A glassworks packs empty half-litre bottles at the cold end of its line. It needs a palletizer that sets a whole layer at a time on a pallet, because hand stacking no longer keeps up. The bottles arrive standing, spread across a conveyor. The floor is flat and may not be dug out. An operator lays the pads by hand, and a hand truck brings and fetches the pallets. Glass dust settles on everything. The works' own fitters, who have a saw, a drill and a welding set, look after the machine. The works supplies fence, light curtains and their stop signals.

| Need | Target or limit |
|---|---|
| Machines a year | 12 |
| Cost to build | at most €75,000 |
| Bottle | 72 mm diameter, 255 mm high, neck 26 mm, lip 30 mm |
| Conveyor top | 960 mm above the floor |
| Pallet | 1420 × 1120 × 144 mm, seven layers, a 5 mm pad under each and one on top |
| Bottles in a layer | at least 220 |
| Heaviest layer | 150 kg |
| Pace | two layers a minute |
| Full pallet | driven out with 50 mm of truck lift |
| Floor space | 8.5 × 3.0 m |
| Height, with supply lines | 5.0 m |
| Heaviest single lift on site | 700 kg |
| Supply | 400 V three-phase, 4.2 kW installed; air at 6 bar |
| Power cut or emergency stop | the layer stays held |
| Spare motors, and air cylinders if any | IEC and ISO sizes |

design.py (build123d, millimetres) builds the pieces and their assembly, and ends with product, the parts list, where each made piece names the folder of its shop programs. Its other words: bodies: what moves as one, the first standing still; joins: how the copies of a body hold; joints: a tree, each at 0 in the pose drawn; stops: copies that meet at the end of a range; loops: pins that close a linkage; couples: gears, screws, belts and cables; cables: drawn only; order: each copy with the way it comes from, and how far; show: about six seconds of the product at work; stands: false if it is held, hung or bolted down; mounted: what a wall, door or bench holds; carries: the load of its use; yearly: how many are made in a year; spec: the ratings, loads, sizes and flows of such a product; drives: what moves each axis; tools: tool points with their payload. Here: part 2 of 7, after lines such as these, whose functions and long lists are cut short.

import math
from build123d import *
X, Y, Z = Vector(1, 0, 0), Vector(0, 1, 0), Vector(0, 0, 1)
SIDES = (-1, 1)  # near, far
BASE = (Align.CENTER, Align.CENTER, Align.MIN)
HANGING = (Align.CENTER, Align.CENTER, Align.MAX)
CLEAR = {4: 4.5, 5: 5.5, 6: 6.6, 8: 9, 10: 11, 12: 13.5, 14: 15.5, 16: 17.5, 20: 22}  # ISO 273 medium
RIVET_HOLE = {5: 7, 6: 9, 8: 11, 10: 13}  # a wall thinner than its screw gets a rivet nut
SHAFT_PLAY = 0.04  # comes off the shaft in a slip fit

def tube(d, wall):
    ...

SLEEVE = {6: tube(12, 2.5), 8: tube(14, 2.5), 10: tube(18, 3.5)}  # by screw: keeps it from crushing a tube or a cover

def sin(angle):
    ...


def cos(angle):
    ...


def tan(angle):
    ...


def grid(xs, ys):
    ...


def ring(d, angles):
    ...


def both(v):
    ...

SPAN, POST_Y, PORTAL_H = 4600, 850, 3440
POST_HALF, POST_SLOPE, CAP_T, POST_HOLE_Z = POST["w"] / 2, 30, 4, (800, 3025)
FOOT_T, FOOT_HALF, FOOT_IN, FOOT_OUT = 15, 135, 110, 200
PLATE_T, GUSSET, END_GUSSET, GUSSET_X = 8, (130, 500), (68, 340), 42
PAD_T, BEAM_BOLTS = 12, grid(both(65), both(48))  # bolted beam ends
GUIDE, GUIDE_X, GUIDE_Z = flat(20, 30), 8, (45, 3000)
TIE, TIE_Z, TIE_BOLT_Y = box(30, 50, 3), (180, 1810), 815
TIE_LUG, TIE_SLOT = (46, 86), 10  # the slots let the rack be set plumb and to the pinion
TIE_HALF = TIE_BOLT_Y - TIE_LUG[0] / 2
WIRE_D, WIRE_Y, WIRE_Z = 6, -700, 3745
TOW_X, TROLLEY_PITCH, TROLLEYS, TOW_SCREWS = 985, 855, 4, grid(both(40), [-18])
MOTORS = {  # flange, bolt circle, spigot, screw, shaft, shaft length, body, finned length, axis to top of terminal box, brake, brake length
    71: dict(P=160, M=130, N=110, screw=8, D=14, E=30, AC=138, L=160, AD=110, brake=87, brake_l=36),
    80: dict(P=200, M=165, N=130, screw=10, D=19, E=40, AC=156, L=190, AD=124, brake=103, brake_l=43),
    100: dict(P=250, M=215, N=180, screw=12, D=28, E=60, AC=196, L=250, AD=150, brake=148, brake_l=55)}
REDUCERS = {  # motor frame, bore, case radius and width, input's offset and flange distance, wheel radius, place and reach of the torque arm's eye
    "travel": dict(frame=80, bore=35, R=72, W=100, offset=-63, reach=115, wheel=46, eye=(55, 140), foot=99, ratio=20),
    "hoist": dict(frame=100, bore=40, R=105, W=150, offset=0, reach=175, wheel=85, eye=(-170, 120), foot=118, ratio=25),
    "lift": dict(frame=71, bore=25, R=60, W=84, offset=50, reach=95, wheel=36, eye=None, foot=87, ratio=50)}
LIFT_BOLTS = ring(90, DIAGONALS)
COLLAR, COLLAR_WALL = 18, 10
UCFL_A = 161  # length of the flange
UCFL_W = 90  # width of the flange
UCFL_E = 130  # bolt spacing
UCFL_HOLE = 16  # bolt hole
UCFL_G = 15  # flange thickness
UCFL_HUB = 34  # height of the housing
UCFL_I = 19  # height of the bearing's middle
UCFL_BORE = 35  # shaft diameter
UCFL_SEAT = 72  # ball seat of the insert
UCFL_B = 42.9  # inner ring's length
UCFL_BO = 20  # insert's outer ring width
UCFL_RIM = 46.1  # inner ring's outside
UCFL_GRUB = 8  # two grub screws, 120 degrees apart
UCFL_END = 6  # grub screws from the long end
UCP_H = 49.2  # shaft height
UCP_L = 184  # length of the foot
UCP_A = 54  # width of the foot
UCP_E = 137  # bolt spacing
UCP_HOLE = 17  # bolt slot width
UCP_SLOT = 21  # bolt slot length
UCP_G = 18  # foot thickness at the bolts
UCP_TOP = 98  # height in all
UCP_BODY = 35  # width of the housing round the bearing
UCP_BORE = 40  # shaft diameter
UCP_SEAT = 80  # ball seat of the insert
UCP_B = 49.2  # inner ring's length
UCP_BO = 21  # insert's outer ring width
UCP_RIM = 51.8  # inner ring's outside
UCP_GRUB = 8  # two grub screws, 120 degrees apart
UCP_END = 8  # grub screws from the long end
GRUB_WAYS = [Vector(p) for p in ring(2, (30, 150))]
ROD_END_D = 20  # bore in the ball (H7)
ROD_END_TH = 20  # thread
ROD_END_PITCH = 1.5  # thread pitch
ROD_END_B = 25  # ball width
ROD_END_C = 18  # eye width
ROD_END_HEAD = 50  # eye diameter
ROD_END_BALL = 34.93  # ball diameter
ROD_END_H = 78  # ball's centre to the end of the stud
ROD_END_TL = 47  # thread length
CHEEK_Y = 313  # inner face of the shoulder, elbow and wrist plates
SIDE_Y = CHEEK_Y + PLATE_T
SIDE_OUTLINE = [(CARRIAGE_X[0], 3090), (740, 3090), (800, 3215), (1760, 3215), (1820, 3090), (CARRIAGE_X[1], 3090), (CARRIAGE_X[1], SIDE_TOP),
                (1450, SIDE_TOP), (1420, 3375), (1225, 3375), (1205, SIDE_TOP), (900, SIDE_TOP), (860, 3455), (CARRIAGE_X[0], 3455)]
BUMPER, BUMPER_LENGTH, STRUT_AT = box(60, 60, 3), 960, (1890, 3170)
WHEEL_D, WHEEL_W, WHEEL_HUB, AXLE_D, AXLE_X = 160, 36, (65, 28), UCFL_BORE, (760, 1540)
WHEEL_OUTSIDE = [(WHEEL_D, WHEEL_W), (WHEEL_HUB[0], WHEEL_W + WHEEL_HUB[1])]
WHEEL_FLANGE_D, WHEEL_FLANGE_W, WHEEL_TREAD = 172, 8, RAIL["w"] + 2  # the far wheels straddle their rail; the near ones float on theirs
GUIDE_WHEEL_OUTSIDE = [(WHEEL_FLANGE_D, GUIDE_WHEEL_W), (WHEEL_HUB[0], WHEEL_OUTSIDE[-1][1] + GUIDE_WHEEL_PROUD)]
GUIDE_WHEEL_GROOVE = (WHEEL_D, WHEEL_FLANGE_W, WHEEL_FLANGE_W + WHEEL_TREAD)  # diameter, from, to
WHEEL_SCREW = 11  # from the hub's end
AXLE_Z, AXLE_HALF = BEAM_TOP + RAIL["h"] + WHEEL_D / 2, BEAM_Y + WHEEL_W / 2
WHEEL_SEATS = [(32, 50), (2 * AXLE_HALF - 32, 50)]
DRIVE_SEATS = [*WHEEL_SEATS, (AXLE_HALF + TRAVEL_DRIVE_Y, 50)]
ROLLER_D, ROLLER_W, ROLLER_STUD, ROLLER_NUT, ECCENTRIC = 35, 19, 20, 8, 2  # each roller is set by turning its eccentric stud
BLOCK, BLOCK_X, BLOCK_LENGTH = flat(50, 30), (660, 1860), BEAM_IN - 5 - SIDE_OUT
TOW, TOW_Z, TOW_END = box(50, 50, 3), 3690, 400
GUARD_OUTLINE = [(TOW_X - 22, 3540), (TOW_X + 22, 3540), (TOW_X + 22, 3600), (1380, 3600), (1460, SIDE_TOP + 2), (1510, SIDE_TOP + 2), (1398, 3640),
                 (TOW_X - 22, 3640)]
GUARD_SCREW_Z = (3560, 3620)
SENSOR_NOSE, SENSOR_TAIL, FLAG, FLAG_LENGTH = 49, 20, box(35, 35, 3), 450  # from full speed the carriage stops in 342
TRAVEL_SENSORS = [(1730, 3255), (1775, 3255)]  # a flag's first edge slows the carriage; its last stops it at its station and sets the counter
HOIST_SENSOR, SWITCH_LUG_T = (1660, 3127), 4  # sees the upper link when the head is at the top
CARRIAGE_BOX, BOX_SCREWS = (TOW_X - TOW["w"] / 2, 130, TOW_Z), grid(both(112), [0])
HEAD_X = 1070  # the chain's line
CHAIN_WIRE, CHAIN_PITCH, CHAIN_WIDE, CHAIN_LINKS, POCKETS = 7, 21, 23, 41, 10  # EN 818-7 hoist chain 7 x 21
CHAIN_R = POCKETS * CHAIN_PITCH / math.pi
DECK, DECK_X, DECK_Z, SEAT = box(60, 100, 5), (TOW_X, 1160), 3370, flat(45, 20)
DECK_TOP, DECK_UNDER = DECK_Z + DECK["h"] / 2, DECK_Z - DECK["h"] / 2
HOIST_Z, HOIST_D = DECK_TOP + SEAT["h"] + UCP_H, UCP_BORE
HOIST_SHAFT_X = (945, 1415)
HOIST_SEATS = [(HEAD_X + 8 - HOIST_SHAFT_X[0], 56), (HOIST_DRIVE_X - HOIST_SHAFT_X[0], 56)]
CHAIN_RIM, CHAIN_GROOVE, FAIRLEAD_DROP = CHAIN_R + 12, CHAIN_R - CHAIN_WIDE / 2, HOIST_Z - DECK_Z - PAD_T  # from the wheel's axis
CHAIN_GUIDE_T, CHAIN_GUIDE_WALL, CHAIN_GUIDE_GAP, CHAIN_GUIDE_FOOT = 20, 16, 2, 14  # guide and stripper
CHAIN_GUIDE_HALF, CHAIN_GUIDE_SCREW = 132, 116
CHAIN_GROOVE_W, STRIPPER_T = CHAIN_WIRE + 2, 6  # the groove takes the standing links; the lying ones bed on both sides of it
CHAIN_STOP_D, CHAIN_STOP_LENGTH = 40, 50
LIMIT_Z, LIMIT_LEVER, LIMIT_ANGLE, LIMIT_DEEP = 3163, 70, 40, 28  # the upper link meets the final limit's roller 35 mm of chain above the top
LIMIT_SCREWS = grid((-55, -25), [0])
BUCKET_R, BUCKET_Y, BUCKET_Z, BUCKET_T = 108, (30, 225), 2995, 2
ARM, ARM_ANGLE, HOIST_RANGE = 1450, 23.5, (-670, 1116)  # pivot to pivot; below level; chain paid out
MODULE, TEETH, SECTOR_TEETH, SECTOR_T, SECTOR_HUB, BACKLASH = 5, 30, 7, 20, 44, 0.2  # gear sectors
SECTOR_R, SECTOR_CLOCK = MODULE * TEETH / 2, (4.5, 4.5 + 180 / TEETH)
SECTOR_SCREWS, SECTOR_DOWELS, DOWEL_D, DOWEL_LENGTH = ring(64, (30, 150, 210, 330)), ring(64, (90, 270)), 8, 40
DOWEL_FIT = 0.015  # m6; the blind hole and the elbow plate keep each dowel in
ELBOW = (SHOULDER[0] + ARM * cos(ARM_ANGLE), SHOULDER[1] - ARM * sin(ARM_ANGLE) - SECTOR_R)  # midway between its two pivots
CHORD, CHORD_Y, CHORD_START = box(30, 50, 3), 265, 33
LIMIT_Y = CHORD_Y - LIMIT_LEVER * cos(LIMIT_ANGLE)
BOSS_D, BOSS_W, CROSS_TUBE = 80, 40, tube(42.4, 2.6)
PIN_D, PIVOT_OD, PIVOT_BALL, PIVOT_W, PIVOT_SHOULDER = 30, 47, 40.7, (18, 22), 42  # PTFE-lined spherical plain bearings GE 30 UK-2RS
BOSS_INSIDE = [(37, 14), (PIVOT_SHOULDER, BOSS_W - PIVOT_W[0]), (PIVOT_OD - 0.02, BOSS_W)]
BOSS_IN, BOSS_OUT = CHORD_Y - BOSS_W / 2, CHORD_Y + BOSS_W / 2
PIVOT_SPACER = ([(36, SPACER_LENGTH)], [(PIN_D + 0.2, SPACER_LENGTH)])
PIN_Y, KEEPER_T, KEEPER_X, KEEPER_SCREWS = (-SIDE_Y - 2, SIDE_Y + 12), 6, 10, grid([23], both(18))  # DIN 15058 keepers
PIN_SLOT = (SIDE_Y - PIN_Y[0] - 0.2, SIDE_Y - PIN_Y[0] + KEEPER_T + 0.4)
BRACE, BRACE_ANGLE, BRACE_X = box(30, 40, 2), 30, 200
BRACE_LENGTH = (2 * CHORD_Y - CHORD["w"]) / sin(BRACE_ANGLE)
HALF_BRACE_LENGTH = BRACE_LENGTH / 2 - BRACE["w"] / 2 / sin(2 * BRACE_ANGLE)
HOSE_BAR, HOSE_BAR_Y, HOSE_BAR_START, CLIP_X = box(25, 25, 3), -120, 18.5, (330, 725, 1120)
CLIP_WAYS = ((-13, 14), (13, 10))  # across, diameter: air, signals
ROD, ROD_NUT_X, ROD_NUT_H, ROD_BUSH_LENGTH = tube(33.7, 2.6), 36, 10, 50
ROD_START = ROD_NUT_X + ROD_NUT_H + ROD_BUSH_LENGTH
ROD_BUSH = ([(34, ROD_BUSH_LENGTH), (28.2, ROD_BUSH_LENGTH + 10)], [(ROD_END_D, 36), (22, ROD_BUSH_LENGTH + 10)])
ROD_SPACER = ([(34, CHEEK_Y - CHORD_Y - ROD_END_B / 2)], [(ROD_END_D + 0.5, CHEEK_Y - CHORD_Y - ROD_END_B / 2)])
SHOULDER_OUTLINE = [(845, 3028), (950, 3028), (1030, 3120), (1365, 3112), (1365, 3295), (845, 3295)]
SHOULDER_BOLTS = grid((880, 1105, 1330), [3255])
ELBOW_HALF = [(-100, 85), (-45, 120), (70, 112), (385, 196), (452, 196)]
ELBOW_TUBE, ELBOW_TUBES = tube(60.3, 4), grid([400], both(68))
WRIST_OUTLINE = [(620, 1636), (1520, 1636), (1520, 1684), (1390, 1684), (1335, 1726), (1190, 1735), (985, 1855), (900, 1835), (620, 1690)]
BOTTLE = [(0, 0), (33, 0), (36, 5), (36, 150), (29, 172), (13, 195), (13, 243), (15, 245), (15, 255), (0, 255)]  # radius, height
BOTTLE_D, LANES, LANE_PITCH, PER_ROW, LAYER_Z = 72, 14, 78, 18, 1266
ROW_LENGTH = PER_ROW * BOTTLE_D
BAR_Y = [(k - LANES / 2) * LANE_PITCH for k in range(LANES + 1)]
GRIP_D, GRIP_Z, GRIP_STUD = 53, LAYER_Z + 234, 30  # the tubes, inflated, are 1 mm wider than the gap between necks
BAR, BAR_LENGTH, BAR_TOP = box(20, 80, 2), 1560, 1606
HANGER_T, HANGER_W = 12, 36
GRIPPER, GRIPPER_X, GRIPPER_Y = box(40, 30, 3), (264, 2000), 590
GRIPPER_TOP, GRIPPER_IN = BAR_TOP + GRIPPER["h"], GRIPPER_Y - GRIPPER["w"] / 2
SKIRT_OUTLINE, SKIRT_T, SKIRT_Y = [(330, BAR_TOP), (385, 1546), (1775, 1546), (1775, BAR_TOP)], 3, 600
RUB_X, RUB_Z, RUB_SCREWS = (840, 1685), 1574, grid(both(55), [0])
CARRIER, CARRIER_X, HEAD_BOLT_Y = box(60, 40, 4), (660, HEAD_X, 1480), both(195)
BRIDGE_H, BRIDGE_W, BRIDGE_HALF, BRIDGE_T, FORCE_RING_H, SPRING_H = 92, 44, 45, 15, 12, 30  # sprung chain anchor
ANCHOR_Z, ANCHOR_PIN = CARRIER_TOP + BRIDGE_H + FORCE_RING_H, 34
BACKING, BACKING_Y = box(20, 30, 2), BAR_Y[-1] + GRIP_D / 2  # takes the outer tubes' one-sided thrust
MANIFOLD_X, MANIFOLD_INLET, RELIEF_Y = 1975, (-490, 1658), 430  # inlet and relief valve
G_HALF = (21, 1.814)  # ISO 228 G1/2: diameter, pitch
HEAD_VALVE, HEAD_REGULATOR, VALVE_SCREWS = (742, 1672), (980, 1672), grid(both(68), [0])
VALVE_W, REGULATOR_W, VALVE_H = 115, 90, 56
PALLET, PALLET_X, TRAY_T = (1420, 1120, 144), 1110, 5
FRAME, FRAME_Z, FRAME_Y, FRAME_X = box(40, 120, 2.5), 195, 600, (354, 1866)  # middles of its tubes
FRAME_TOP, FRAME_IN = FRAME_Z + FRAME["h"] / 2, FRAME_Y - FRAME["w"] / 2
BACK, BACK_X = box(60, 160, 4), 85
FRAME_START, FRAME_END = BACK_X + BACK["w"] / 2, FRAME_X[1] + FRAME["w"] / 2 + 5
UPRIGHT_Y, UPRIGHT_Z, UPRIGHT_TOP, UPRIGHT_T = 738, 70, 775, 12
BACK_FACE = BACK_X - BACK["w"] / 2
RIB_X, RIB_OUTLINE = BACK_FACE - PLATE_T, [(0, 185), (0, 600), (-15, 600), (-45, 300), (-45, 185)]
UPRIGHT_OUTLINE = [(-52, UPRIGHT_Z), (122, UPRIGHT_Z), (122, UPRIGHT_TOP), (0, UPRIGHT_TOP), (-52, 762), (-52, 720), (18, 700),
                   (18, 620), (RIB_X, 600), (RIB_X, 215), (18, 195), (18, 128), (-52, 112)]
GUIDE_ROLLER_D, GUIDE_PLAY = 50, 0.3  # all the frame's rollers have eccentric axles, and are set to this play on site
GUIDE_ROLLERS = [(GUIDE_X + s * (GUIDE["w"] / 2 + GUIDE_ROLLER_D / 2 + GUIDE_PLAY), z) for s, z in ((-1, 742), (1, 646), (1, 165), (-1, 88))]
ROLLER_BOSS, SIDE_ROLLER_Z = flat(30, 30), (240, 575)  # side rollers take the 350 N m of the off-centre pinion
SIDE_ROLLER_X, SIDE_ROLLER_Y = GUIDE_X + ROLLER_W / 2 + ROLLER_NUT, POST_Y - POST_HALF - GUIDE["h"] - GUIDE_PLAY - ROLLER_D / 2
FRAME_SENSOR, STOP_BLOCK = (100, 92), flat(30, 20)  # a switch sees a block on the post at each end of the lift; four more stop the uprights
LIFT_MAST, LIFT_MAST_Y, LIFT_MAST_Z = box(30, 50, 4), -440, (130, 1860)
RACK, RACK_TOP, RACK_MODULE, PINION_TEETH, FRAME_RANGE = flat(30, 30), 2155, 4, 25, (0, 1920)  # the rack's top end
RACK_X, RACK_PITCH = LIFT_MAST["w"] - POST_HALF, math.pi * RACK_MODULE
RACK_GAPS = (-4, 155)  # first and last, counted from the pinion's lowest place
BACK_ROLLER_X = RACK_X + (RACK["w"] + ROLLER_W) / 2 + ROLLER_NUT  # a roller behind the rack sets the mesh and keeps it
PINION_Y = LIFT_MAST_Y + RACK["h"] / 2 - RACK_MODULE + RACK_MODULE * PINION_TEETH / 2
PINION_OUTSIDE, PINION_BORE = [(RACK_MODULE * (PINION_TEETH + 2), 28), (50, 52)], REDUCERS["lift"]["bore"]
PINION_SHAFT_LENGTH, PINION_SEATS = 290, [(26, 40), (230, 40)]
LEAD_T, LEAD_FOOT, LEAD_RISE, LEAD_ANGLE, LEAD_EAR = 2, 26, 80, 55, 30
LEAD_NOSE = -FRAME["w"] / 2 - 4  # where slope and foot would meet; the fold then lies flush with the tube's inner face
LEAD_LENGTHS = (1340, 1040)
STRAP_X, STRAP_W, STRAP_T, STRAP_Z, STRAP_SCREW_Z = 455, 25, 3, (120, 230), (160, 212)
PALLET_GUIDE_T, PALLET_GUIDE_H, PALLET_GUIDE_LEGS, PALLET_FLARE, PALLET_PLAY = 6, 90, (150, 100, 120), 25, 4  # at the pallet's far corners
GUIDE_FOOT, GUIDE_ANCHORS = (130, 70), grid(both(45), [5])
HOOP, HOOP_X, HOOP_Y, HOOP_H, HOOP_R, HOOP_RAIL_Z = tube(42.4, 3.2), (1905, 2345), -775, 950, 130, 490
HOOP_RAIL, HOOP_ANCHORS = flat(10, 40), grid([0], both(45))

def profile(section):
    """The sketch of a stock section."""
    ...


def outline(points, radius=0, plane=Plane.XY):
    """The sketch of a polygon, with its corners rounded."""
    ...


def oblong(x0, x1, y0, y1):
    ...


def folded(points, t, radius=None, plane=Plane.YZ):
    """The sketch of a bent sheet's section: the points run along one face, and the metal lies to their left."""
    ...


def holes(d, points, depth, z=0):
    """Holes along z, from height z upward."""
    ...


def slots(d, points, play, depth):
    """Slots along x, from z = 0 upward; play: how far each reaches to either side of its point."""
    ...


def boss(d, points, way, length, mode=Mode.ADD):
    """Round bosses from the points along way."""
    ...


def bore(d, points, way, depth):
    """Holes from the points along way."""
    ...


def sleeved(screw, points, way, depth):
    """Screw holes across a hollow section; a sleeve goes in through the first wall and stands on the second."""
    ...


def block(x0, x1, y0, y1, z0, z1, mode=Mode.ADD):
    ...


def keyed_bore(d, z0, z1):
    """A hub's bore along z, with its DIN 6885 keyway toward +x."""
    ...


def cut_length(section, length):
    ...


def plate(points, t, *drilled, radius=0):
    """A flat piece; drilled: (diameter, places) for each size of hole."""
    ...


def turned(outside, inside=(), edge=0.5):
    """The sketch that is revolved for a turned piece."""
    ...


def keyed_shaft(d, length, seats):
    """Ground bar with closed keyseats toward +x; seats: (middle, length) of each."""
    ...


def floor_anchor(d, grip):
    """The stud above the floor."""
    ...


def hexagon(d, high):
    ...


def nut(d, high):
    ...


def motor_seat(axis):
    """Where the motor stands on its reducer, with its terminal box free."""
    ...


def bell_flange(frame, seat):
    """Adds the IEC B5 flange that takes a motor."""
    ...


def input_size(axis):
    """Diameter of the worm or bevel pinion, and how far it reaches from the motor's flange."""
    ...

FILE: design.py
def reducer_case(axis):
    """The output lies along z; the case is held on its -z side, by a torque arm or an output flange."""
    r, (worm, deep) = REDUCERS[axis], input_size(axis)
    half = r["W"] / 2
    with BuildPart() as case:
        extrude(outline(oblong(*both(r["R"]), min(-r["R"], r["offset"] - 36), max(r["R"], r["offset"] + 36)), 22), half - 8, both=True)
        Cylinder(r["R"] - 8, r["W"])
        boss(r["W"] - 24, [(r["R"] - 25, r["offset"], 0)], X, r["reach"] - r["R"] + 15)
        bell_flange(r["frame"], motor_seat(axis))
        if r["eye"]:
            eye = Vector(r["eye"])
            with BuildSketch(Plane.XY.offset(2 - half)):
                SlotCenterPoint(eye / 2, eye, 50)
            extrude(amount=8)
            boss(36, [(*r["eye"], -r["foot"])], Z, r["foot"] - half + 2)
            holes(CLEAR[10], [r["eye"]], r["foot"], -r["foot"])
        else:
            boss(2 * r["R"] - 8, [(0, 0, -r["foot"])], Z, r["foot"] - half)
            holes(8, LIFT_BOLTS, 20, -r["foot"])
        Cylinder(r["bore"] / 2 + COLLAR_WALL + 0.1, 2 * r["foot"], mode=Mode.SUBTRACT)
        Cylinder(r["wheel"] + 2, 30.4, mode=Mode.SUBTRACT)
        bore(worm + 0.2, [(r["reach"], r["offset"], 0)], -X, deep + 0.2)
    return case.part


def reducer_wheel(axis):
    """The hollow output shaft with its wheel and locking collar."""
    r = REDUCERS[axis]
    low, high = -r["W"] / 2 if r["eye"] else 1 - r["foot"], r["W"] / 2 + COLLAR
    with BuildPart() as wheel:
        boss(r["bore"] + 2 * COLLAR_WALL, [(0, 0, low)], Z, high - low)
        Cylinder(r["wheel"], 30)
        keyed_bore(r["bore"], low, high)
        bore(8, [(0, 0, high - COLLAR / 2)], -Y, r["bore"])
    return wheel.part


def input_shaft(frame, d, deep):
    with BuildPart() as worm:
        boss(d, [(0, 0, 5)], Z, deep - 5)
        keyed_bore(MOTORS[frame]["D"], 5, MOTORS[frame]["E"])
    return worm.part


def reducer_input(axis):
    return input_shaft(REDUCERS[axis]["frame"], *input_size(axis))


def make_ucfl_housing():
    with BuildPart() as housing:
        with BuildSketch():
            Circle(UCFL_W / 2)
            with Locations((-UCFL_E / 2, 0), (UCFL_E / 2, 0)):
                Circle((UCFL_A - UCFL_E) / 2)
            make_hull()
        extrude(amount=UCFL_G)
        fillet(housing.edges().group_by(Axis.Z)[-1], 1.5)
        with Locations((0, 0, UCFL_G)):
            Cone(UCFL_W / 2 - 2, 0.46 * UCFL_W, UCFL_HUB - UCFL_G, align=(Align.CENTER, Align.CENTER, Align.MIN))
        with Locations(Pos(0, 0, (UCFL_G + UCFL_HUB) / 2 + 1) * Rot(0, 0, -50) * Rot(0, 90, 0)):  # the grease nipple
            Cylinder(3.5, UCFL_W / 2 + 4, align=(Align.CENTER, Align.CENTER, Align.MIN))
            Cylinder(2.2, UCFL_W / 2 + 8, align=(Align.CENTER, Align.CENTER, Align.MIN))
        with Locations((0, 0, UCFL_I)):
            Sphere(UCFL_SEAT / 2 + 0.05, mode=Mode.SUBTRACT)  # the insert swivels in this seat
        with Locations((0, 0, UCFL_I / 2)):
            Box(UCFL_SEAT + 0.1, UCFL_BO + 0.6, UCFL_I, mode=Mode.SUBTRACT)  # the insert goes in here, turned on edge
        Cylinder(0.43 * UCFL_W, 0.7 * UCFL_G, mode=Mode.SUBTRACT)  # the back is hollow
        with Locations((-UCFL_E / 2, 0), (UCFL_E / 2, 0)):
            Cylinder(UCFL_HOLE / 2, 3 * UCFL_G, mode=Mode.SUBTRACT)
    return housing.part


def make_ucfl_outer_ring():
    with BuildPart() as ring:
        Sphere(UCFL_SEAT / 2)
        Cylinder(UCFL_SEAT, UCFL_BO, mode=Mode.INTERSECT)
        Cylinder(UCFL_RIM / 2 + 0.05, UCFL_BO, mode=Mode.SUBTRACT)
        with Locations((0, 0, -UCFL_BO / 2), (0, 0, UCFL_BO / 2)):
            Cylinder(0.2 * UCFL_RIM + 0.3 * UCFL_SEAT, 2.4, mode=Mode.SUBTRACT)  # the seals lie a little deep
    return Pos(0, 0, UCFL_I) * ring.part


def make_ucfl_inner_ring():
    with BuildPart() as ring:
        Cylinder(UCFL_RIM / 2, UCFL_B, align=(Align.CENTER, Align.CENTER, Align.MIN))
        chamfer(ring.edges().filter_by(GeomType.CIRCLE), 0.6)
        Cylinder(UCFL_BORE / 2, 3 * UCFL_B, mode=Mode.SUBTRACT)
        for way in GRUB_WAYS:
            bore(UCFL_GRUB, [(0, 0, UCFL_B - UCFL_END)], way, UCFL_RIM)
    return ring.part


def make_ucp_housing():
    hub = UCP_TOP - UCP_H
    with BuildPart() as housing:
        with BuildSketch():
            RectangleRounded(UCP_L, UCP_A, 0.3 * UCP_A)
        extrude(amount=UCP_G)
        fillet(housing.edges().group_by(Axis.Z)[-1], 2)
        with BuildSketch(Plane.XZ):
            with Locations((0, UCP_H)):
                Circle(hub)
            Polygon((-1.12 * hub, 0.5 * UCP_G), (1.12 * hub, 0.5 * UCP_G), (hub, UCP_H), (-hub, UCP_H), align=None)
        extrude(amount=UCP_BODY / 2, both=True)
        split(bisect_by=Plane.XY)  # nothing hangs below the foot
        with Locations(Pos(0, 0, UCP_H) * Rot(0, 40, 0)):  # the grease nipple
            Cylinder(3.5, hub + 3, align=(Align.CENTER, Align.CENTER, Align.MIN))
            Cylinder(2.2, hub + 7, align=(Align.CENTER, Align.CENTER, Align.MIN))
        with Locations((0, 0, UCP_H)):
            Sphere(UCP_SEAT / 2 + 0.2, mode=Mode.SUBTRACT)  # the insert swivels in this seat
        with Locations((0, UCP_BODY / 2, UCP_H)):
            Box(UCP_BO + 0.6, UCP_BODY, UCP_SEAT + 0.4, mode=Mode.SUBTRACT)  # the insert goes in here, turned on edge
        Box(1.7 * hub, UCP_A - 14, 0.6 * UCP_G, mode=Mode.SUBTRACT)  # hollow below
        with BuildSketch():
            with Locations((-UCP_E / 2, 0), (UCP_E / 2, 0)):
                SlotOverall(UCP_SLOT, UCP_HOLE)
        extrude(amount=UCP_G, mode=Mode.SUBTRACT)
    return housing.part


def make_ucp_outer_ring():
    with BuildPart() as ring:
        Sphere(UCP_SEAT / 2)
        Cylinder(UCP_SEAT, UCP_BO, mode=Mode.INTERSECT)
        Cylinder(UCP_RIM / 2 + 0.05, UCP_BO, mode=Mode.SUBTRACT)
        with Locations((0, 0, -UCP_BO / 2), (0, 0, UCP_BO / 2)):
            Cylinder(0.2 * UCP_RIM + 0.3 * UCP_SEAT, 2.4, mode=Mode.SUBTRACT)  # the seals lie a little deep
    return Location((0, 0, UCP_H), (90, 0, 0)) * ring.part


def make_ucp_inner_ring():
    with BuildPart() as ring:
        Cylinder(UCP_RIM / 2, UCP_B, align=(Align.CENTER, Align.CENTER, Align.MIN))
        chamfer(ring.edges().filter_by(GeomType.CIRCLE), 0.6)
        Cylinder(UCP_BORE / 2, 3 * UCP_B, mode=Mode.SUBTRACT)
        for way in GRUB_WAYS:
            bore(UCP_GRUB, [(0, 0, UCP_B - UCP_END)], way, UCP_RIM)
    return ring.part


def make_rod_end_body():
    with BuildPart() as body:
        with Locations(Location((0, 0, 0), (90, 0, 0))):
            Cylinder(ROD_END_HEAD / 2, ROD_END_C)
        fillet(body.edges().filter_by(GeomType.CIRCLE), ROD_END_C * 0.15)
        with BuildSketch(Plane.XZ):  # half of the neck and stud, turned about z
            with BuildLine():
                Polyline((0, -ROD_END_BALL / 4 - ROD_END_HEAD / 4), (ROD_END_TH * 0.58, -ROD_END_BALL / 4 - ROD_END_HEAD / 4),
                         (ROD_END_TH * 0.56, -ROD_END_HEAD / 2 - ROD_END_PITCH), (ROD_END_TH / 2, ROD_END_TL - ROD_END_H),
                         (ROD_END_TH / 2, ROD_END_PITCH - ROD_END_H), (ROD_END_TH / 2 - ROD_END_PITCH * 0.7, -ROD_END_H), (0, -ROD_END_H), close=True)
            make_face()
        revolve(axis=Axis.Z)
        with Locations(Location((0, ROD_END_C / 2, 0), (90, 0, 0)), Location((0, -ROD_END_C / 2, 0), (90, 0, 0))):
            Cylinder(ROD_END_BALL * 0.35 + ROD_END_HEAD * 0.15, ROD_END_C * 0.1, mode=Mode.SUBTRACT)  # the race lies a little below the eye's faces
        Sphere(ROD_END_BALL / 2 + 0.03, mode=Mode.SUBTRACT)
    return body.part


def make_rod_end_ball():
    with BuildPart() as ball:
        Sphere(ROD_END_BALL / 2)
        Box(ROD_END_BALL, ROD_END_B, ROD_END_BALL, mode=Mode.INTERSECT)
        with Locations(Location((0, 0, 0), (90, 0, 0))):
            Cylinder(ROD_END_D / 2, ROD_END_B, mode=Mode.SUBTRACT)
    return ball.part


def device(wide, high, deep, screws, ear=4):
    """A bought box on a back plate with screw holes; its back lies on z = 0."""
    with BuildPart() as case:
        extrude(outline(oblong(*both(wide / 2), *both(high / 2)), 4), deep)
        chamfer(case.edges().group_by(Axis.Z)[-1], 2)
        block(*both(max(x for x, y in screws) + 8), *both(high / 2 - 5), 0, ear)
        holes(CLEAR[5], screws, ear)
    return case.part


def make_proximity_switch():
    with BuildPart() as switch:
        boss(12, [(0, 0, -SENSOR_NOSE)], Z, SENSOR_NOSE + SENSOR_TAIL)
        add(hexagon(12, 4))
    return switch.part


# Carriage and hoist

def make_carriage_side():
    with BuildPart() as side:
        extrude(outline(SIDE_OUTLINE, 10), PLATE_T)
        holes(50, grid(AXLE_X, [AXLE_Z]), PLATE_T)
        holes(CLEAR[14], [(x + dx, AXLE_Z) for x, dx in grid(AXLE_X, both(UCFL_E / 2))], PLATE_T)
        holes(CLEAR[12], SHOULDER_BOLTS, PLATE_T)
        holes(12, TRAVEL_SENSORS, PLATE_T)
    return side.part


def make_bumper_tube():
    return cut_length(BUMPER, BUMPER_LENGTH)


def make_carriage_strut():
    with BuildPart() as strut:
        extrude(profile(BUMPER), 2 * SIDE_Y)
        bore(RIVET_HOLE[5], [(-BUMPER["w"] / 2, STRUT_AT[1] - LIMIT_Z, SIDE_Y + LIMIT_Y + y) for y, _ in LIMIT_SCREWS], X, BUMPER["wall"])
    return strut.part


def make_deck_beam():
    eye = (DRIVE["hoist"] * Pos(*REDUCERS["hoist"]["eye"])).position
    with BuildPart() as beam:
        extrude(profile(DECK), 2 * SIDE_Y)
        bore(CLEAR[10], [(DECK["w"] / 2, DECK_Z - eye.Z, SIDE_Y + eye.Y)], -X, DECK["wall"])
    return beam.part


def make_torque_pad():
    return plate(oblong(*both(35), *both(35)), PAD_T, (10, [(0, 0)]), radius=6)


def make_bearing_seat():
    with BuildPart() as seat:
        extrude(profile(SEAT), UCP_L)
        bore(14, [(0, -SEAT["h"] / 2, UCP_L / 2 + z) for z in both(UCP_E / 2)], Y, SEAT["h"])
    return seat.part


def make_roller_block():
    with BuildPart() as body:
        extrude(profile(BLOCK), BLOCK_LENGTH)
        bore(16, [(0, 0, BLOCK_LENGTH)], -Z, ROLLER_STUD + 10)
    return body.part


def make_cam_follower():
    """The roller, its eccentric stud and the lock nut are drawn as one, at the middle setting"""
    with BuildPart() as roller:
        add(hexagon(16, ROLLER_NUT))
        boss(ROLLER_D, [(ECCENTRIC, 0, ROLLER_NUT)], Z, ROLLER_W)
        Cylinder(8, ROLLER_STUD, align=HANGING)
    return roller.part


def wheel_blank(outside):
    long = outside[-1][1]
    with BuildPart() as wheel:
        revolve(turned(outside, [(AXLE_D, long)], 1), Axis.Z)
        keyed_bore(AXLE_D, 0, long)
        bore(8, [(0, 0, long - WHEEL_SCREW)], -X, WHEEL_HUB[0])
    return wheel.part


def make_wheel():
    return wheel_blank(WHEEL_OUTSIDE)


def make_guide_wheel():
    d, start, end = GUIDE_WHEEL_GROOVE
    with BuildPart() as wheel:
        add(wheel_blank(GUIDE_WHEEL_OUTSIDE))
        revolve(outline(oblong(d / 2, WHEEL_FLANGE_D, start, end), plane=Plane.XZ), Axis.Z, mode=Mode.SUBTRACT)
    return wheel.part


def make_idle_axle():
    return keyed_shaft(AXLE_D, 2 * AXLE_HALF, WHEEL_SEATS)


def make_drive_axle():
    return keyed_shaft(AXLE_D, 2 * AXLE_HALF, DRIVE_SEATS)


def make_hoist_shaft():
    return keyed_shaft(HOIST_D, HOIST_SHAFT_X[1] - HOIST_SHAFT_X[0], HOIST_SEATS)


def make_chain_wheel():
    with BuildPart() as wheel:
        Cylinder(CHAIN_RIM, 44)
        boss(70, [(0, 0, 22)], Z, 20)
        with BuildSketch():
            Circle(CHAIN_RIM)
            Circle(CHAIN_GROOVE, mode=Mode.SUBTRACT)
        extrude(amount=CHAIN_GROOVE_W / 2, both=True, mode=Mode.SUBTRACT)
        with PolarLocations(CHAIN_R + 6, POCKETS):
            Box(19, CHAIN_PITCH + 2 * CHAIN_WIRE, CHAIN_WIDE + 2, mode=Mode.SUBTRACT)
        keyed_bore(HOIST_D, -22, 42)
        bore(8, [(0, 0, 32)], -Y, 35)
    return wheel.part


def make_chain_guide():
    """A horseshoe that follows the wheel's rim round the whole wrap, so that no link can leave its pocket; its outline is (y, z)."""
    inside = CHAIN_RIM + CHAIN_GUIDE_GAP
    with BuildPart() as guide:
        with BuildSketch():
            SlotCenterPoint((0, -FAIRLEAD_DROP), (0, 0), 2 * (inside + CHAIN_GUIDE_WALL))
            with Locations((0, -FAIRLEAD_DROP)):
                Rectangle(2 * CHAIN_GUIDE_HALF, 2 * CHAIN_GUIDE_FOOT)
            SlotCenterPoint((0, -FAIRLEAD_DROP), (0, 0), 2 * inside, mode=Mode.SUBTRACT)
        extrude(amount=CHAIN_GUIDE_T)
        split(bisect_by=Plane.ZX.offset(-FAIRLEAD_DROP), keep=Keep.TOP)
        bore(CLEAR[8], [(y, -FAIRLEAD_DROP, CHAIN_GUIDE_T / 2) for y in both(CHAIN_GUIDE_SCREW)], Y, CHAIN_GUIDE_FOOT)
    return guide.part


def make_chain_fairlead():
    """A cross-shaped way for each strand keeps the links from twisting as they run on to the wheel; the chain's end stop cannot pass it."""
    strands = grid([0], both(CHAIN_R))
    with BuildPart() as fairlead:
        extrude(outline(oblong(DECK_X[0] + DECK["w"] / 2 - HEAD_X, DECK_X[1] - DECK["w"] / 2 - HEAD_X, *both(CHAIN_GUIDE_HALF))), PAD_T)
        holes(18, strands, PAD_T)
        with Locations(*strands), PolarLocations(0, 2, angular_range=180):
            Box(CHAIN_WIDE + 4, CHAIN_WIRE + 3, PAD_T, align=BASE, mode=Mode.SUBTRACT)
        holes(8, grid([0], both(CHAIN_GUIDE_SCREW)), PAD_T)
    return fairlead.part


def make_chain_stripper():
    """Stands in the wheel's groove between the two strands, and lifts a link that sticks out of its pocket."""
    with BuildPart() as stripper:
        extrude(outline(oblong(*both(CHAIN_GROOVE - 3), -FAIRLEAD_DROP, -32)), STRIPPER_T)
        holes(2 * (CHAIN_GROOVE + CHAIN_GUIDE_GAP), [(0, 0)], STRIPPER_T)
    return stripper.part


def make_chain_stop():
    """Its two halves, which are clamped round the last link, are drawn as one"""
    return bush([(CHAIN_STOP_D, CHAIN_STOP_LENGTH)], [])


def make_final_limit_switch():
    """Case, lever and roller are drawn as one"""
    roller = Vector(LIMIT_LEVER, 0).rotate(Axis.Z, LIMIT_ANGLE)
    with BuildPart() as switch:
        extrude(outline(oblong(-65, 15, *both(16)), 3), LIMIT_DEEP)
        with BuildSketch(Plane.XY.offset(LIMIT_DEEP)):
            SlotCenterPoint(roller / 2, roller, 12)
        extrude(amount=5)
        boss(18, [(roller.X, roller.Y, LIMIT_DEEP + 5)], Z, 8)
        holes(CLEAR[5], LIMIT_SCREWS, LIMIT_DEEP)
    return switch.part


def make_bucket_wrap():
    """A U that lies on one leg, its open end at y = 0."""
    leg = DECK_UNDER - BUCKET_Z - BUCKET_R
    with BuildPart() as wrap:
        with BuildSketch(Plane.YZ):
            with Locations((0, BUCKET_R)):
                SlotCenterToCenter(2 * leg, 2 * BUCKET_R)
                SlotCenterToCenter(2 * leg, 2 * (BUCKET_R - BUCKET_T), mode=Mode.SUBTRACT)
        extrude(amount=BUCKET_Y[1] - BUCKET_Y[0])
        split(bisect_by=Plane.ZX, keep=Keep.TOP)
    return wrap.part


def make_bucket_side():
    with BuildPart() as side:
        with BuildSketch():
            SlotCenterToCenter(2 * (DECK_UNDER - BUCKET_Z - BUCKET_R), 2 * BUCKET_R, rotation=90)
        extrude(amount=BUCKET_T)
        split(bisect_by=Plane.ZX, keep=Keep.BOTTOM)
    return side.part


def make_tow_post():
    with BuildPart() as upright:
        extrude(profile(TOW), TOW_Z - TOW["h"] / 2 - DECK_TOP)
        bore(RIVET_HOLE[6], [(0, -TOW["h"] / 2, z - DECK_TOP) for z in GUARD_SCREW_Z], Y, TOW["wall"])
    return upright.part


def make_tow_arm():
    start = WIRE_Y + 10 + PLATE_T
    with BuildPart() as arm:
        extrude(profile(TOW), TOW_END - start)
        bore(RIVET_HOLE[5], [(-TOW["w"] / 2, 0, CARRIAGE_BOX[1] + y - start) for y, _ in BOX_SCREWS], X, TOW["wall"])
    return arm.part


def make_tow_plate():
    return plate(oblong(*both(52), TOW_Z - WIRE_Z - 32, -8), PLATE_T, (6, TOW_SCREWS), radius=5)


def make_motor_guard():
    return plate(GUARD_OUTLINE, PLATE_T, (CLEAR[6], grid([TOW_X], GUARD_SCREW_Z)), radius=4)


def make_switch_lug():
    return plate(oblong(*both(25), -18, 125), SWITCH_LUG_T, (12, [(0, 0)]), radius=5)


def make_travel_flag():
    return cut_length(FLAG, FLAG_LENGTH)


def make_carriage_box():
    return device(200, 120, 80, BOX_SCREWS)


# Arm

def keeper_holes(x, z, way):
    return [(x + way * dx, z + dz) for dx, dz in KEEPER_SCREWS]


def cheek(points, pivots, *drilled):
    """A plate with reamed holes for pivot pins, and the tapped holes of their keepers."""
    with BuildPart() as side:
        extrude(outline(points, 10), PLATE_T)
        for x, z, way in pivots:
            holes(PIN_D, [(x, z)], PLATE_T)
            holes(6, keeper_holes(x, z, way), PLATE_T)
        for d, places in drilled:
            holes(d, places, PLATE_T)
    return side.part


def make_shoulder_plate():
    return cheek(SHOULDER_OUTLINE, PIVOTS[:2], (CLEAR[12], SHOULDER_BOLTS))


def make_elbow_plate():
    points = [*ELBOW_HALF, *[(x, -z) for x, z in ELBOW_HALF[::-1]]]
    return cheek([(ELBOW[0] + x, ELBOW[1] + z) for x, z in points], PIVOTS[2:5], (ROD_END_D + 0.5, ROD_PIVOTS[1:]))


def make_wrist_plate():
    screws = [(x + dx, z + dz) for x, z in (HEAD_VALVE, HEAD_REGULATOR) for dx, dz in VALVE_SCREWS]
    return cheek(WRIST_OUTLINE, PIVOTS[5:], (ROD_END_D + 0.5, ROD_PIVOTS[:1]), (5, screws))


def make_elbow_tube():
    return cut_length(ELBOW_TUBE, 2 * CHEEK_Y)


def coped(section, start, d):
    """A tube between two pivots, notched at both ends to sit on rounds of diameter d."""
    with BuildPart() as member:
        extrude(profile(section), ARM - 2 * start)
        bore(d, [(-section["w"], 0, z - start) for z in (0, ARM)], X, 2 * section["w"])
    return member.part


def make_arm_chord():
    return coped(CHORD, CHORD_START, BOSS_D)


def make_hose_bar():
    with BuildPart() as bar:
        add(coped(HOSE_BAR, HOSE_BAR_START, CROSS_TUBE["d"]))
        bore(RIVET_HOLE[5], [(-HOSE_BAR["w"] / 2, 0, x - HOSE_BAR_START) for x in CLIP_X], X, HOSE_BAR["wall"])
    return bar.part


def make_hose_clip():
    """Its two halves are drawn as one"""
    with BuildPart() as clip:
        extrude(outline(oblong(-9, 9, -26, 24), 4), 24)
        holes(CLEAR[5], [(0, 0)], 24)
        for y, d in CLIP_WAYS:
            bore(d + 1, [(-9, y, 13)], X, 18)
    return clip.part


def make_cross_tube():
    return cut_length(CROSS_TUBE, 2 * BOSS_IN)


def make_pivot_boss():
    with BuildPart() as hub:
        revolve(turned([(BOSS_D, BOSS_W)], BOSS_INSIDE), Axis.Z)
    return hub.part


def make_gear_boss():
    with BuildPart() as hub:
        add(make_pivot_boss())
        holes(8, SECTOR_SCREWS, 22, BOSS_W - 22)
        holes(DOWEL_D, SECTOR_DOWELS, 23, BOSS_W - 23)
    return hub.part


def gear_teeth(module, teeth, count):
    """The sketch of count involute teeth on their root circle, the middle one along +x."""
    pitch = module * teeth / 2
    base, root, tip = pitch * cos(20), pitch - 1.25 * module, pitch + module
    involute = lambda r: math.degrees(math.tan(math.acos(base / r)) - math.acos(base / r))
    half = lambda r: 90 / teeth - math.degrees(BACKLASH / 2 / pitch) + involute(pitch) - involute(max(r, base))
    spot = lambda r, a: (r * cos(a), r * sin(a))
    start = max(base, root + 0.45 * module)
    radii = [start + (tip - start) * (k / 5) ** 2 for k in range(6)]
    foot = [(r, half(start) + math.degrees(wider * module / root)) for r, wider in ((start, 0), (root + 0.13 * module, 0.14), (root - 0.02, 0.42))]  # the hob leaves a fillet
    with BuildSketch() as tooth:
        with BuildLine():
            for s in SIDES:
                Spline(*[spot(r, s * half(r)) for r in radii])
                ThreePointArc(*[spot(r, s * a) for r, a in foot])
            ThreePointArc(spot(tip, -half(tip)), (tip, 0), spot(tip, half(tip)))
            Line(*[spot(foot[-1][0], a) for a in both(foot[-1][1])])
        make_face()
    with BuildSketch() as gear:
        Circle(root)
        with Locations(*[Rot(0, 0, (k - count // 2) * 360 / teeth) for k in range(count)]):
            add(tooth.sketch)
    return gear.sketch


def sector_blank():
    half, tip = SECTOR_TEETH * 180 / TEETH, SECTOR_R + MODULE
    with BuildPart() as blank:
        with BuildSketch() as fan:
            Circle(tip)
            Polygon((0, 0), *ring(4 * tip, (-half, half)), align=None, mode=Mode.INTERSECT)
            Circle(SECTOR_HUB)
            fillet([fan.vertices().sort_by_distance((*p, 0))[0] for p in ring(2 * SECTOR_HUB, both(half))], 6)
        extrude(amount=SECTOR_T)
        holes(PIVOT_SHOULDER, [(0, 0)], SECTOR_T)
        holes(CLEAR[8], SECTOR_SCREWS, SECTOR_T)
        holes(DOWEL_D, SECTOR_DOWELS, SECTOR_T)
    return blank.part


def make_gear_sector():
    with BuildPart() as sector:
        add(sector_blank())
        extrude(gear_teeth(MODULE, TEETH, SECTOR_TEETH), SECTOR_T, dir=Z, mode=Mode.INTERSECT)
    return sector.part


def make_sector_dowel():
    return bush([(DOWEL_D + DOWEL_FIT, DOWEL_LENGTH)], [])


def make_pivot_race():
    with BuildPart() as race:
        Cylinder(PIVOT_OD / 2, PIVOT_W[0])
        Sphere(PIVOT_BALL / 2 + 0.03, mode=Mode.SUBTRACT)
    return race.part


def make_pivot_ball():
    with BuildPart() as inner:
        Sphere(PIVOT_BALL / 2)
        Box(PIVOT_BALL, PIVOT_BALL, PIVOT_W[1], mode=Mode.INTERSECT)
        Cylinder(PIN_D / 2, PIVOT_BALL, mode=Mode.SUBTRACT)
    return inner.part


def make_pivot_pin():
    with BuildPart() as pin:
        revolve(turned([(PIN_D - SHAFT_PLAY, PIN_Y[1] - PIN_Y[0])], edge=1), Axis.Z)
        block(KEEPER_X, PIN_D, *both(PIN_D), *PIN_SLOT, Mode.SUBTRACT)
    return pin.part


def make_keeper():
    return plate(oblong(KEEPER_X, 34, *both(29)), KEEPER_T, (CLEAR[6], KEEPER_SCREWS), radius=2)


def mitred(section, length, start, end):
    with BuildPart() as member:
        extrude(profile(section), length + 2 * section["w"], both=True)
        split(bisect_by=Plane((0, 0, 0), z_dir=(-tan(start), 0, 1)), keep=Keep.TOP)
        split(bisect_by=Plane((0, 0, length), z_dir=(-tan(end), 0, 1)), keep=Keep.BOTTOM)
    return member.part


def make_link_brace():
    return mitred(BRACE, BRACE_LENGTH, BRACE_ANGLE - 90, BRACE_ANGLE - 90)


def make_half_brace():
    return mitred(BRACE, HALF_BRACE_LENGTH, BRACE_ANGLE - 90, 2 * BRACE_ANGLE - 90)


def make_levelling_rod():
    return cut_length(ROD, ARM - 2 * ROD_START)


def bush(outside, inside):
    with BuildPart() as sleeve:
        revolve(turned(outside, inside), Axis.Z)
    return sleeve.part


def make_pivot_spacer():
    return bush(*PIVOT_SPACER)


def make_rod_bush():
    return bush(*ROD_BUSH)


def make_rod_spacer():
    return bush(*ROD_SPACER)


def make_rod_lock_nut():
    return nut(ROD_END_D, ROD_NUT_H)


# Head

def make_carrier_tube():
    with BuildPart() as member:
        extrude(profile(CARRIER), 2 * CHEEK_Y)
        sleeved(10, [(0, -CARRIER["h"] / 2, CHEEK_Y + y) for y in HEAD_BOLT_Y], Y, CARRIER["h"])
    return member.part


def make_anchor_bridge():
    return plate(oblong(*both(BRIDGE_W / 2), *both(BRIDGE_HALF)), BRIDGE_T, (CLEAR[16], [(0, 0)]))


def make_bridge_leg():
    return plate(oblong(*both(BRIDGE_W / 2), 0, BRIDGE_H - BRIDGE_T), PLATE_T)


def make_anchor_lock_nut():
    return nut(16, 8)


def make_chain_anchor():
    """The pin, which is pushed through the last link and locked, is drawn as one with the clevis"""
    with BuildPart() as clevis:
        Cylinder(18, ANCHOR_PIN + 9, align=BASE)
        block(*both(18), *both(4.5), 16, 50, Mode.SUBTRACT)
        boss(8, [(0, -17, ANCHOR_PIN)], Y, 34)
        Cylinder(8, 83, align=HANGING)
    return clevis.part


def make_force_ring():
    return cut_length(tube(40, 11.7), FORCE_RING_H)


def make_anchor_spring():
    """The stack of discs is drawn as one ring of its preloaded height"""
    return cut_length(tube(40, 11.7), SPRING_H)


def make_lift_chain():
    """The links that never reach the chain wheel; the rest of the chain runs on among the cables"""
    with BuildPart() as link:
        with BuildSketch(Plane.XZ, mode=Mode.PRIVATE) as middle:
            SlotOverall(CHAIN_PITCH + CHAIN_WIRE, CHAIN_WIDE - CHAIN_WIRE, rotation=90)
        path = middle.sketch.wire()
        with BuildSketch(Plane(path @ 0, z_dir=path % 0)):
            Circle(CHAIN_WIRE / 2 - 0.02)
        sweep(path=path)
    return Part(Compound([link.part.solid().moved(Location((0, 0, (k + 0.5) * CHAIN_PITCH), (0, 0, 90 * k))) for k in range(CHAIN_LINKS)]).wrapped)


def make_gripper_side():
    with BuildPart() as member:
        extrude(profile(GRIPPER), GRIPPER_X[1] - GRIPPER_X[0])
        sleeved(6, [(0, GRIPPER["h"] / 2, MANIFOLD_X - GRIPPER_X[0])], -Y, GRIPPER["h"])
    return member.part


def gripper_member(screw, places, side):
    with BuildPart() as member:
        extrude(profile(GRIPPER), 2 * GRIPPER_IN)
        sleeved(screw, [(0, side * GRIPPER["h"] / 2, GRIPPER_IN + y) for y in places], Y * -side, GRIPPER["h"])
    return member.part


def make_gripper_end():
    return gripper_member(6, BAR_Y, -1)


def make_gripper_cross():
    return gripper_member(10, HEAD_BOLT_Y, 1)


def make_carrier_sleeve():
    return cut_length(SLEEVE[10], CARRIER["h"] - CARRIER["wall"])


def make_cross_sleeve():
    return cut_length(SLEEVE[10], GRIPPER["h"] - GRIPPER["wall"])


def make_hanger_sleeve():
    return cut_length(SLEEVE[6], GRIPPER["h"] - GRIPPER["wall"])


def make_skirt():
    return plate(SKIRT_OUTLINE, SKIRT_T, (RIVET_HOLE[5], [(x + dx, RUB_Z) for x in RUB_X for dx, _ in RUB_SCREWS]))


def make_rubbing_plate():
    return plate(oblong(*both(80), *both(18)), SKIRT_T, (CLEAR[5], RUB_SCREWS), radius=12)


def make_backing_rail():
    return cut_length(BACKING, ROW_LENGTH + BOTTLE_D)


def make_backing_lug():
    return plate(oblong(BACKING_Y, SKIRT_Y - SKIRT_T - 1, GRIP_Z + BACKING["h"] / 2, BAR_TOP), PLATE_T)


def make_carrier_bar():
    return cut_length(BAR, BAR_LENGTH)


def make_tube_hanger():
    """The tube's stud goes in from the side."""
    top = BAR_TOP - GRIP_Z
    with BuildPart() as hanger:
        extrude(outline(oblong(*both(HANGER_W / 2), -20, top), 2), HANGER_T)
        with BuildSketch():
            SlotCenterPoint((HANGER_W, 0), (0, 0), 12.5)
        extrude(amount=HANGER_T, mode=Mode.SUBTRACT)
        bore(6, [(0, top, HANGER_T / 2)], -Y, 21)
    return hanger.part


def make_grip_tube():
    """Drawn inflated only; sucked flat on to its core, it passes between the bottles' lips"""
    with BuildPart() as sleeve:
        Cylinder(GRIP_D / 2, BAR_LENGTH - 60)
        chamfer(sleeve.edges().filter_by(GeomType.CIRCLE), 10)
        Cylinder(10, BAR_LENGTH, mode=Mode.SUBTRACT)
    return sleeve.part

def make_grip_core():
    """The pipe inside a tube, with its two ferrules and studs; air comes in through the stud at +z."""
    with BuildPart() as core:
        Cylinder(10, BAR_LENGTH)
        Cylinder(6, BAR_LENGTH + 2 * GRIP_STUD)
        with Locations(*[(0, 0, z) for z in both(BAR_LENGTH / 2 - 15)]):
            Cylinder(16, 30)
        holes(6, [(0, 0)], 90, BAR_LENGTH / 2 + GRIP_STUD - 90)
    return core.part


def make_manifold():
    with BuildPart() as rail:
        block(-15, 15, *both(GRIPPER_Y + 20), -30, 0)
        boss(12, [(0, y, -30) for y in BAR_Y], -Z, 14)
        block(-15, 15, MANIFOLD_INLET[0] - 15, MANIFOLD_INLET[0] + 15, 0, MANIFOLD_INLET[1] - BAR_TOP + 15)  # inlet elbow
        holes(G_HALF[0], [(0, RELIEF_Y)], 14, -14)
        holes(6, grid([0], both(GRIPPER_Y)), 20, -20)
    return rail.part


def make_relief_valve():
    with BuildPart() as valve:
        Cylinder(G_HALF[0] / 2, 12, align=HANGING)
        add(hexagon(16, 10))
        Cylinder(10, 45, align=BASE)
    return valve.part


def make_grip_valve():
    return device(VALVE_W, VALVE_H, 60, VALVE_SCREWS)


def make_grip_regulator():
    with BuildPart() as regulator:
        add(device(REGULATOR_W, VALVE_H, 55, VALVE_SCREWS))
        boss(50, [(0, 0, 55)], Z, 22)  # gauge
        boss(34, [(22, VALVE_H / 2, 28)], Y, 36)  # knob
    return regulator.part


def make_bottle_row():
    """Loose, hollow bottles are drawn solid, and a row of them counts as one piece"""
    with BuildPart() as bottle:
        revolve(outline(BOTTLE, plane=Plane.XZ), Axis.Z)
    return Part(Compound([bottle.part.solid().moved(Pos((k - (PER_ROW - 1) / 2) * (BOTTLE_D + 0.1), 0, 0)) for k in range(PER_ROW)]).wrapped)


# Centering frame, pallet and guard hoop

def lead_screws(length):
    return both((length + LEAD_EAR) / 2)


def frame_tube(length, middle, lead):
    with BuildPart() as member:
        extrude(profile(FRAME), length)
        bore(RIVET_HOLE[5], [(0, FRAME["h"] / 2, middle + z) for z in lead_screws(lead)], -Y, FRAME["wall"])
    return member.part


def make_frame_side():
    with BuildPart() as member:
        add(frame_tube(FRAME_END - FRAME_START, PALLET_X - FRAME_START, LEAD_LENGTHS[0]))
        bore(RIVET_HOLE[5], [(-FRAME["w"] / 2, z - FRAME_Z, STRAP_X - FRAME_START) for z in STRAP_SCREW_Z], X, FRAME["wall"])
    return member.part


def make_frame_strap():
    return plate(oblong(*both(STRAP_W / 2), *STRAP_Z), STRAP_T, (CLEAR[5], grid([0], STRAP_SCREW_Z)), radius=6)


def make_frame_end():
    return frame_tube(2 * FRAME_IN, FRAME_IN, LEAD_LENGTHS[1])


def make_frame_cap():
    return plate(oblong(*both(FRAME["w"] / 2 - 1), *both(FRAME["h"] / 2 - 1)), 3, radius=4)


def make_back_beam():
    face, middle = -BACK["w"] / 2, UPRIGHT_Y + PINION_Y
    with BuildPart() as beam:
        extrude(profile(BACK), 2 * UPRIGHT_Y)
        bore(36, [(face, 0, middle)], X, BACK["w"])
        sleeved(8, [(face, z, middle + y) for y, z in LIFT_BOLTS], X, BACK["w"])
    return beam.part


def make_reducer_sleeve():
    return cut_length(SLEEVE[8], BACK["w"] - BACK["wall"])


def make_frame_upright():
    return plate(UPRIGHT_OUTLINE, UPRIGHT_T, (CLEAR[12], GUIDE_ROLLERS), (12, [FRAME_SENSOR]), radius=8)


def make_stop_block():
    return cut_length(STOP_BLOCK, UPRIGHT_Z - FOOT_T)


def make_upright_rib():
    return plate(RIB_OUTLINE, PLATE_T)


def roller_boss(length, deep):
    with BuildPart() as body:
        extrude(profile(ROLLER_BOSS), length)
        holes(16, [(0, 0)], deep)
    return body.part


def make_side_roller_boss():
    return roller_boss(RIB_X - SIDE_ROLLER_X, RIB_X - SIDE_ROLLER_X)


def make_back_roller_boss():
    return roller_boss(BACK_FACE - BACK_ROLLER_X, ROLLER_STUD + 10)


def make_guide_roller():
    """The roller turns on ball bearings round its eccentric axle; they are drawn as one"""
    neck = POST_Y - POST_HALF - GUIDE["h"] - UPRIGHT_Y - UPRIGHT_T
    with BuildPart() as roller:
        add(hexagon(16, neck))
        boss(GUIDE_ROLLER_D, [(0, ECCENTRIC, neck)], Z, 22)
        holes(12, [(0, 0)], 24)
    return roller.part


def lead_in(length):
    """A slope that runs right down into the frame's opening; its foot is folded outward under it, and is screwed on by two ears."""
    top = (LEAD_NOSE + LEAD_RISE * cos(LEAD_ANGLE), LEAD_RISE * sin(LEAD_ANGLE))
    with BuildPart() as lead:
        extrude(folded([top, (LEAD_NOSE, 0), (LEAD_FOOT / 2, 0)], LEAD_T), length / 2, both=True)
        block(*both(length / 2 + LEAD_EAR), *both(LEAD_FOOT / 2), 0, LEAD_T)
        holes(CLEAR[5], grid(lead_screws(length), [0]), LEAD_T)
    return lead.part


def make_long_lead_in():
    return lead_in(LEAD_LENGTHS[0])


def make_short_lead_in():
    return lead_in(LEAD_LENGTHS[1])


def make_mast_tie():
    return cut_length(TIE, 2 * TIE_HALF)


def make_tie_lug():
    with BuildPart() as lug:
        extrude(outline(oblong(*both(TIE_LUG[0] / 2), *both(TIE_LUG[1] / 2)), 15), PLATE_T)
        slots(CLEAR[10], [(0, 0)], both(TIE_SLOT / 2), PLATE_T)
    return lug.part


def make_lift_mast():
    return cut_length(LIFT_MAST, LIFT_MAST_Z[1] - LIFT_MAST_Z[0])


def make_rack():
    tip, half = RACK["h"] / 2, RACK_PITCH / 4 + BACKLASH / 2
    mouth, root = half + RACK_MODULE * tan(20), half - 1.25 * RACK_MODULE * tan(20)
    with BuildPart() as rack:
        extrude(profile(RACK), RACK_TOP - LIFT_MAST_Z[0])
        with BuildSketch(Plane.YZ):
            with Locations(*[(0, FRAME_Z - LIFT_MAST_Z[0] + k * RACK_PITCH) for k in range(RACK_GAPS[0], RACK_GAPS[1] + 1)]):
                Polygon((tip, -mouth), (tip, mouth), (tip - 2.25 * RACK_MODULE, root), (tip - 2.25 * RACK_MODULE, -root), align=None)
        extrude(amount=RACK["w"], both=True, mode=Mode.SUBTRACT)
    return rack.part


def make_pinion():
    (_, wide), (hub, long) = PINION_OUTSIDE
    with BuildPart() as pinion:
        extrude(gear_teeth(RACK_MODULE, PINION_TEETH, PINION_TEETH), wide, dir=Z)
        Cylinder(hub / 2, long, align=BASE)
        holes(PINION_BORE, [(0, 0)], long)
        chamfer([e for e in pinion.edges().filter_by(GeomType.CIRCLE) if e.is_closed and e.arc_center.Z != wide], 0.5)
        keyed_bore(PINION_BORE, 0, long)
        bore(8, [(0, 0, (wide + long) / 2)], -Y, hub)
    return pinion.part


def make_pinion_shaft():
    return keyed_shaft(PINION_BORE, PINION_SHAFT_LENGTH, PINION_SEATS)


def make_pallet():
    long, wide, high = PALLET
    with BuildPart() as pallet:
        with Locations((0, 0, 11)), GridLocations(0, (wide - 100) / 2, 1, 3):
            Box(long, 100, 22)
        with Locations((0, 0, 61)), GridLocations((long - 145) / 2, (wide - 100) / 2, 3, 3):
            Box(145, 100, 78)
        with Locations((0, 0, high - 33)), GridLocations((long - 145) / 2, 0, 3, 1):
            Box(145, wide, 22)
        with Locations((0, 0, high - 11)), GridLocations(0, (wide - 130) / 6, 1, 7):
            Box(long, 130, 22)
    return pallet.part


def make_layer_pad():
    return plate(oblong(*both(PALLET[0] / 2), *both(PALLET[1] / 2)), TRAY_T, radius=30)


def make_pallet_guide():
    """A back stop and a flared side, which set the pallet within 4 mm as the truck pushes it home."""
    back, side, flare = PALLET_GUIDE_LEGS
    with BuildPart() as guide:
        extrude(folded([(0, back), (0, 0), (side, 0), (side + flare * cos(PALLET_FLARE), -flare * sin(PALLET_FLARE))], PALLET_GUIDE_T),
                PALLET_GUIDE_H / 2, both=True)
    return guide.part


def make_guide_foot():
    return plate(oblong(*both(GUIDE_FOOT[0] / 2), *both(GUIDE_FOOT[1] / 2)), PLATE_T, (13, GUIDE_ANCHORS), radius=6)


def make_guide_anchor():
    return floor_anchor(10, PLATE_T)


def make_guard_hoop():
    wide, high = HOOP_X[1] - HOOP_X[0], HOOP_H - PLATE_T
    with BuildPart() as hoop:
        with BuildLine() as path:
            FilletPolyline((0, 0, 0), (0, 0, high), (wide, 0, high), (wide, 0, 0), radius=HOOP_R)
        sweep(profile(HOOP), path.line)
    return hoop.part


def make_hoop_rail():
    return cut_length(HOOP_RAIL, HOOP_X[1] - HOOP_X[0] - HOOP["d"])


def make_hoop_foot():
    return plate(oblong(*both(35), *both(65)), PLATE_T, (13, [*HOOP_ANCHORS, (0, 0)]), radius=10)


def make_hoop_anchor():
    return floor_anchor(10, PLATE_T)
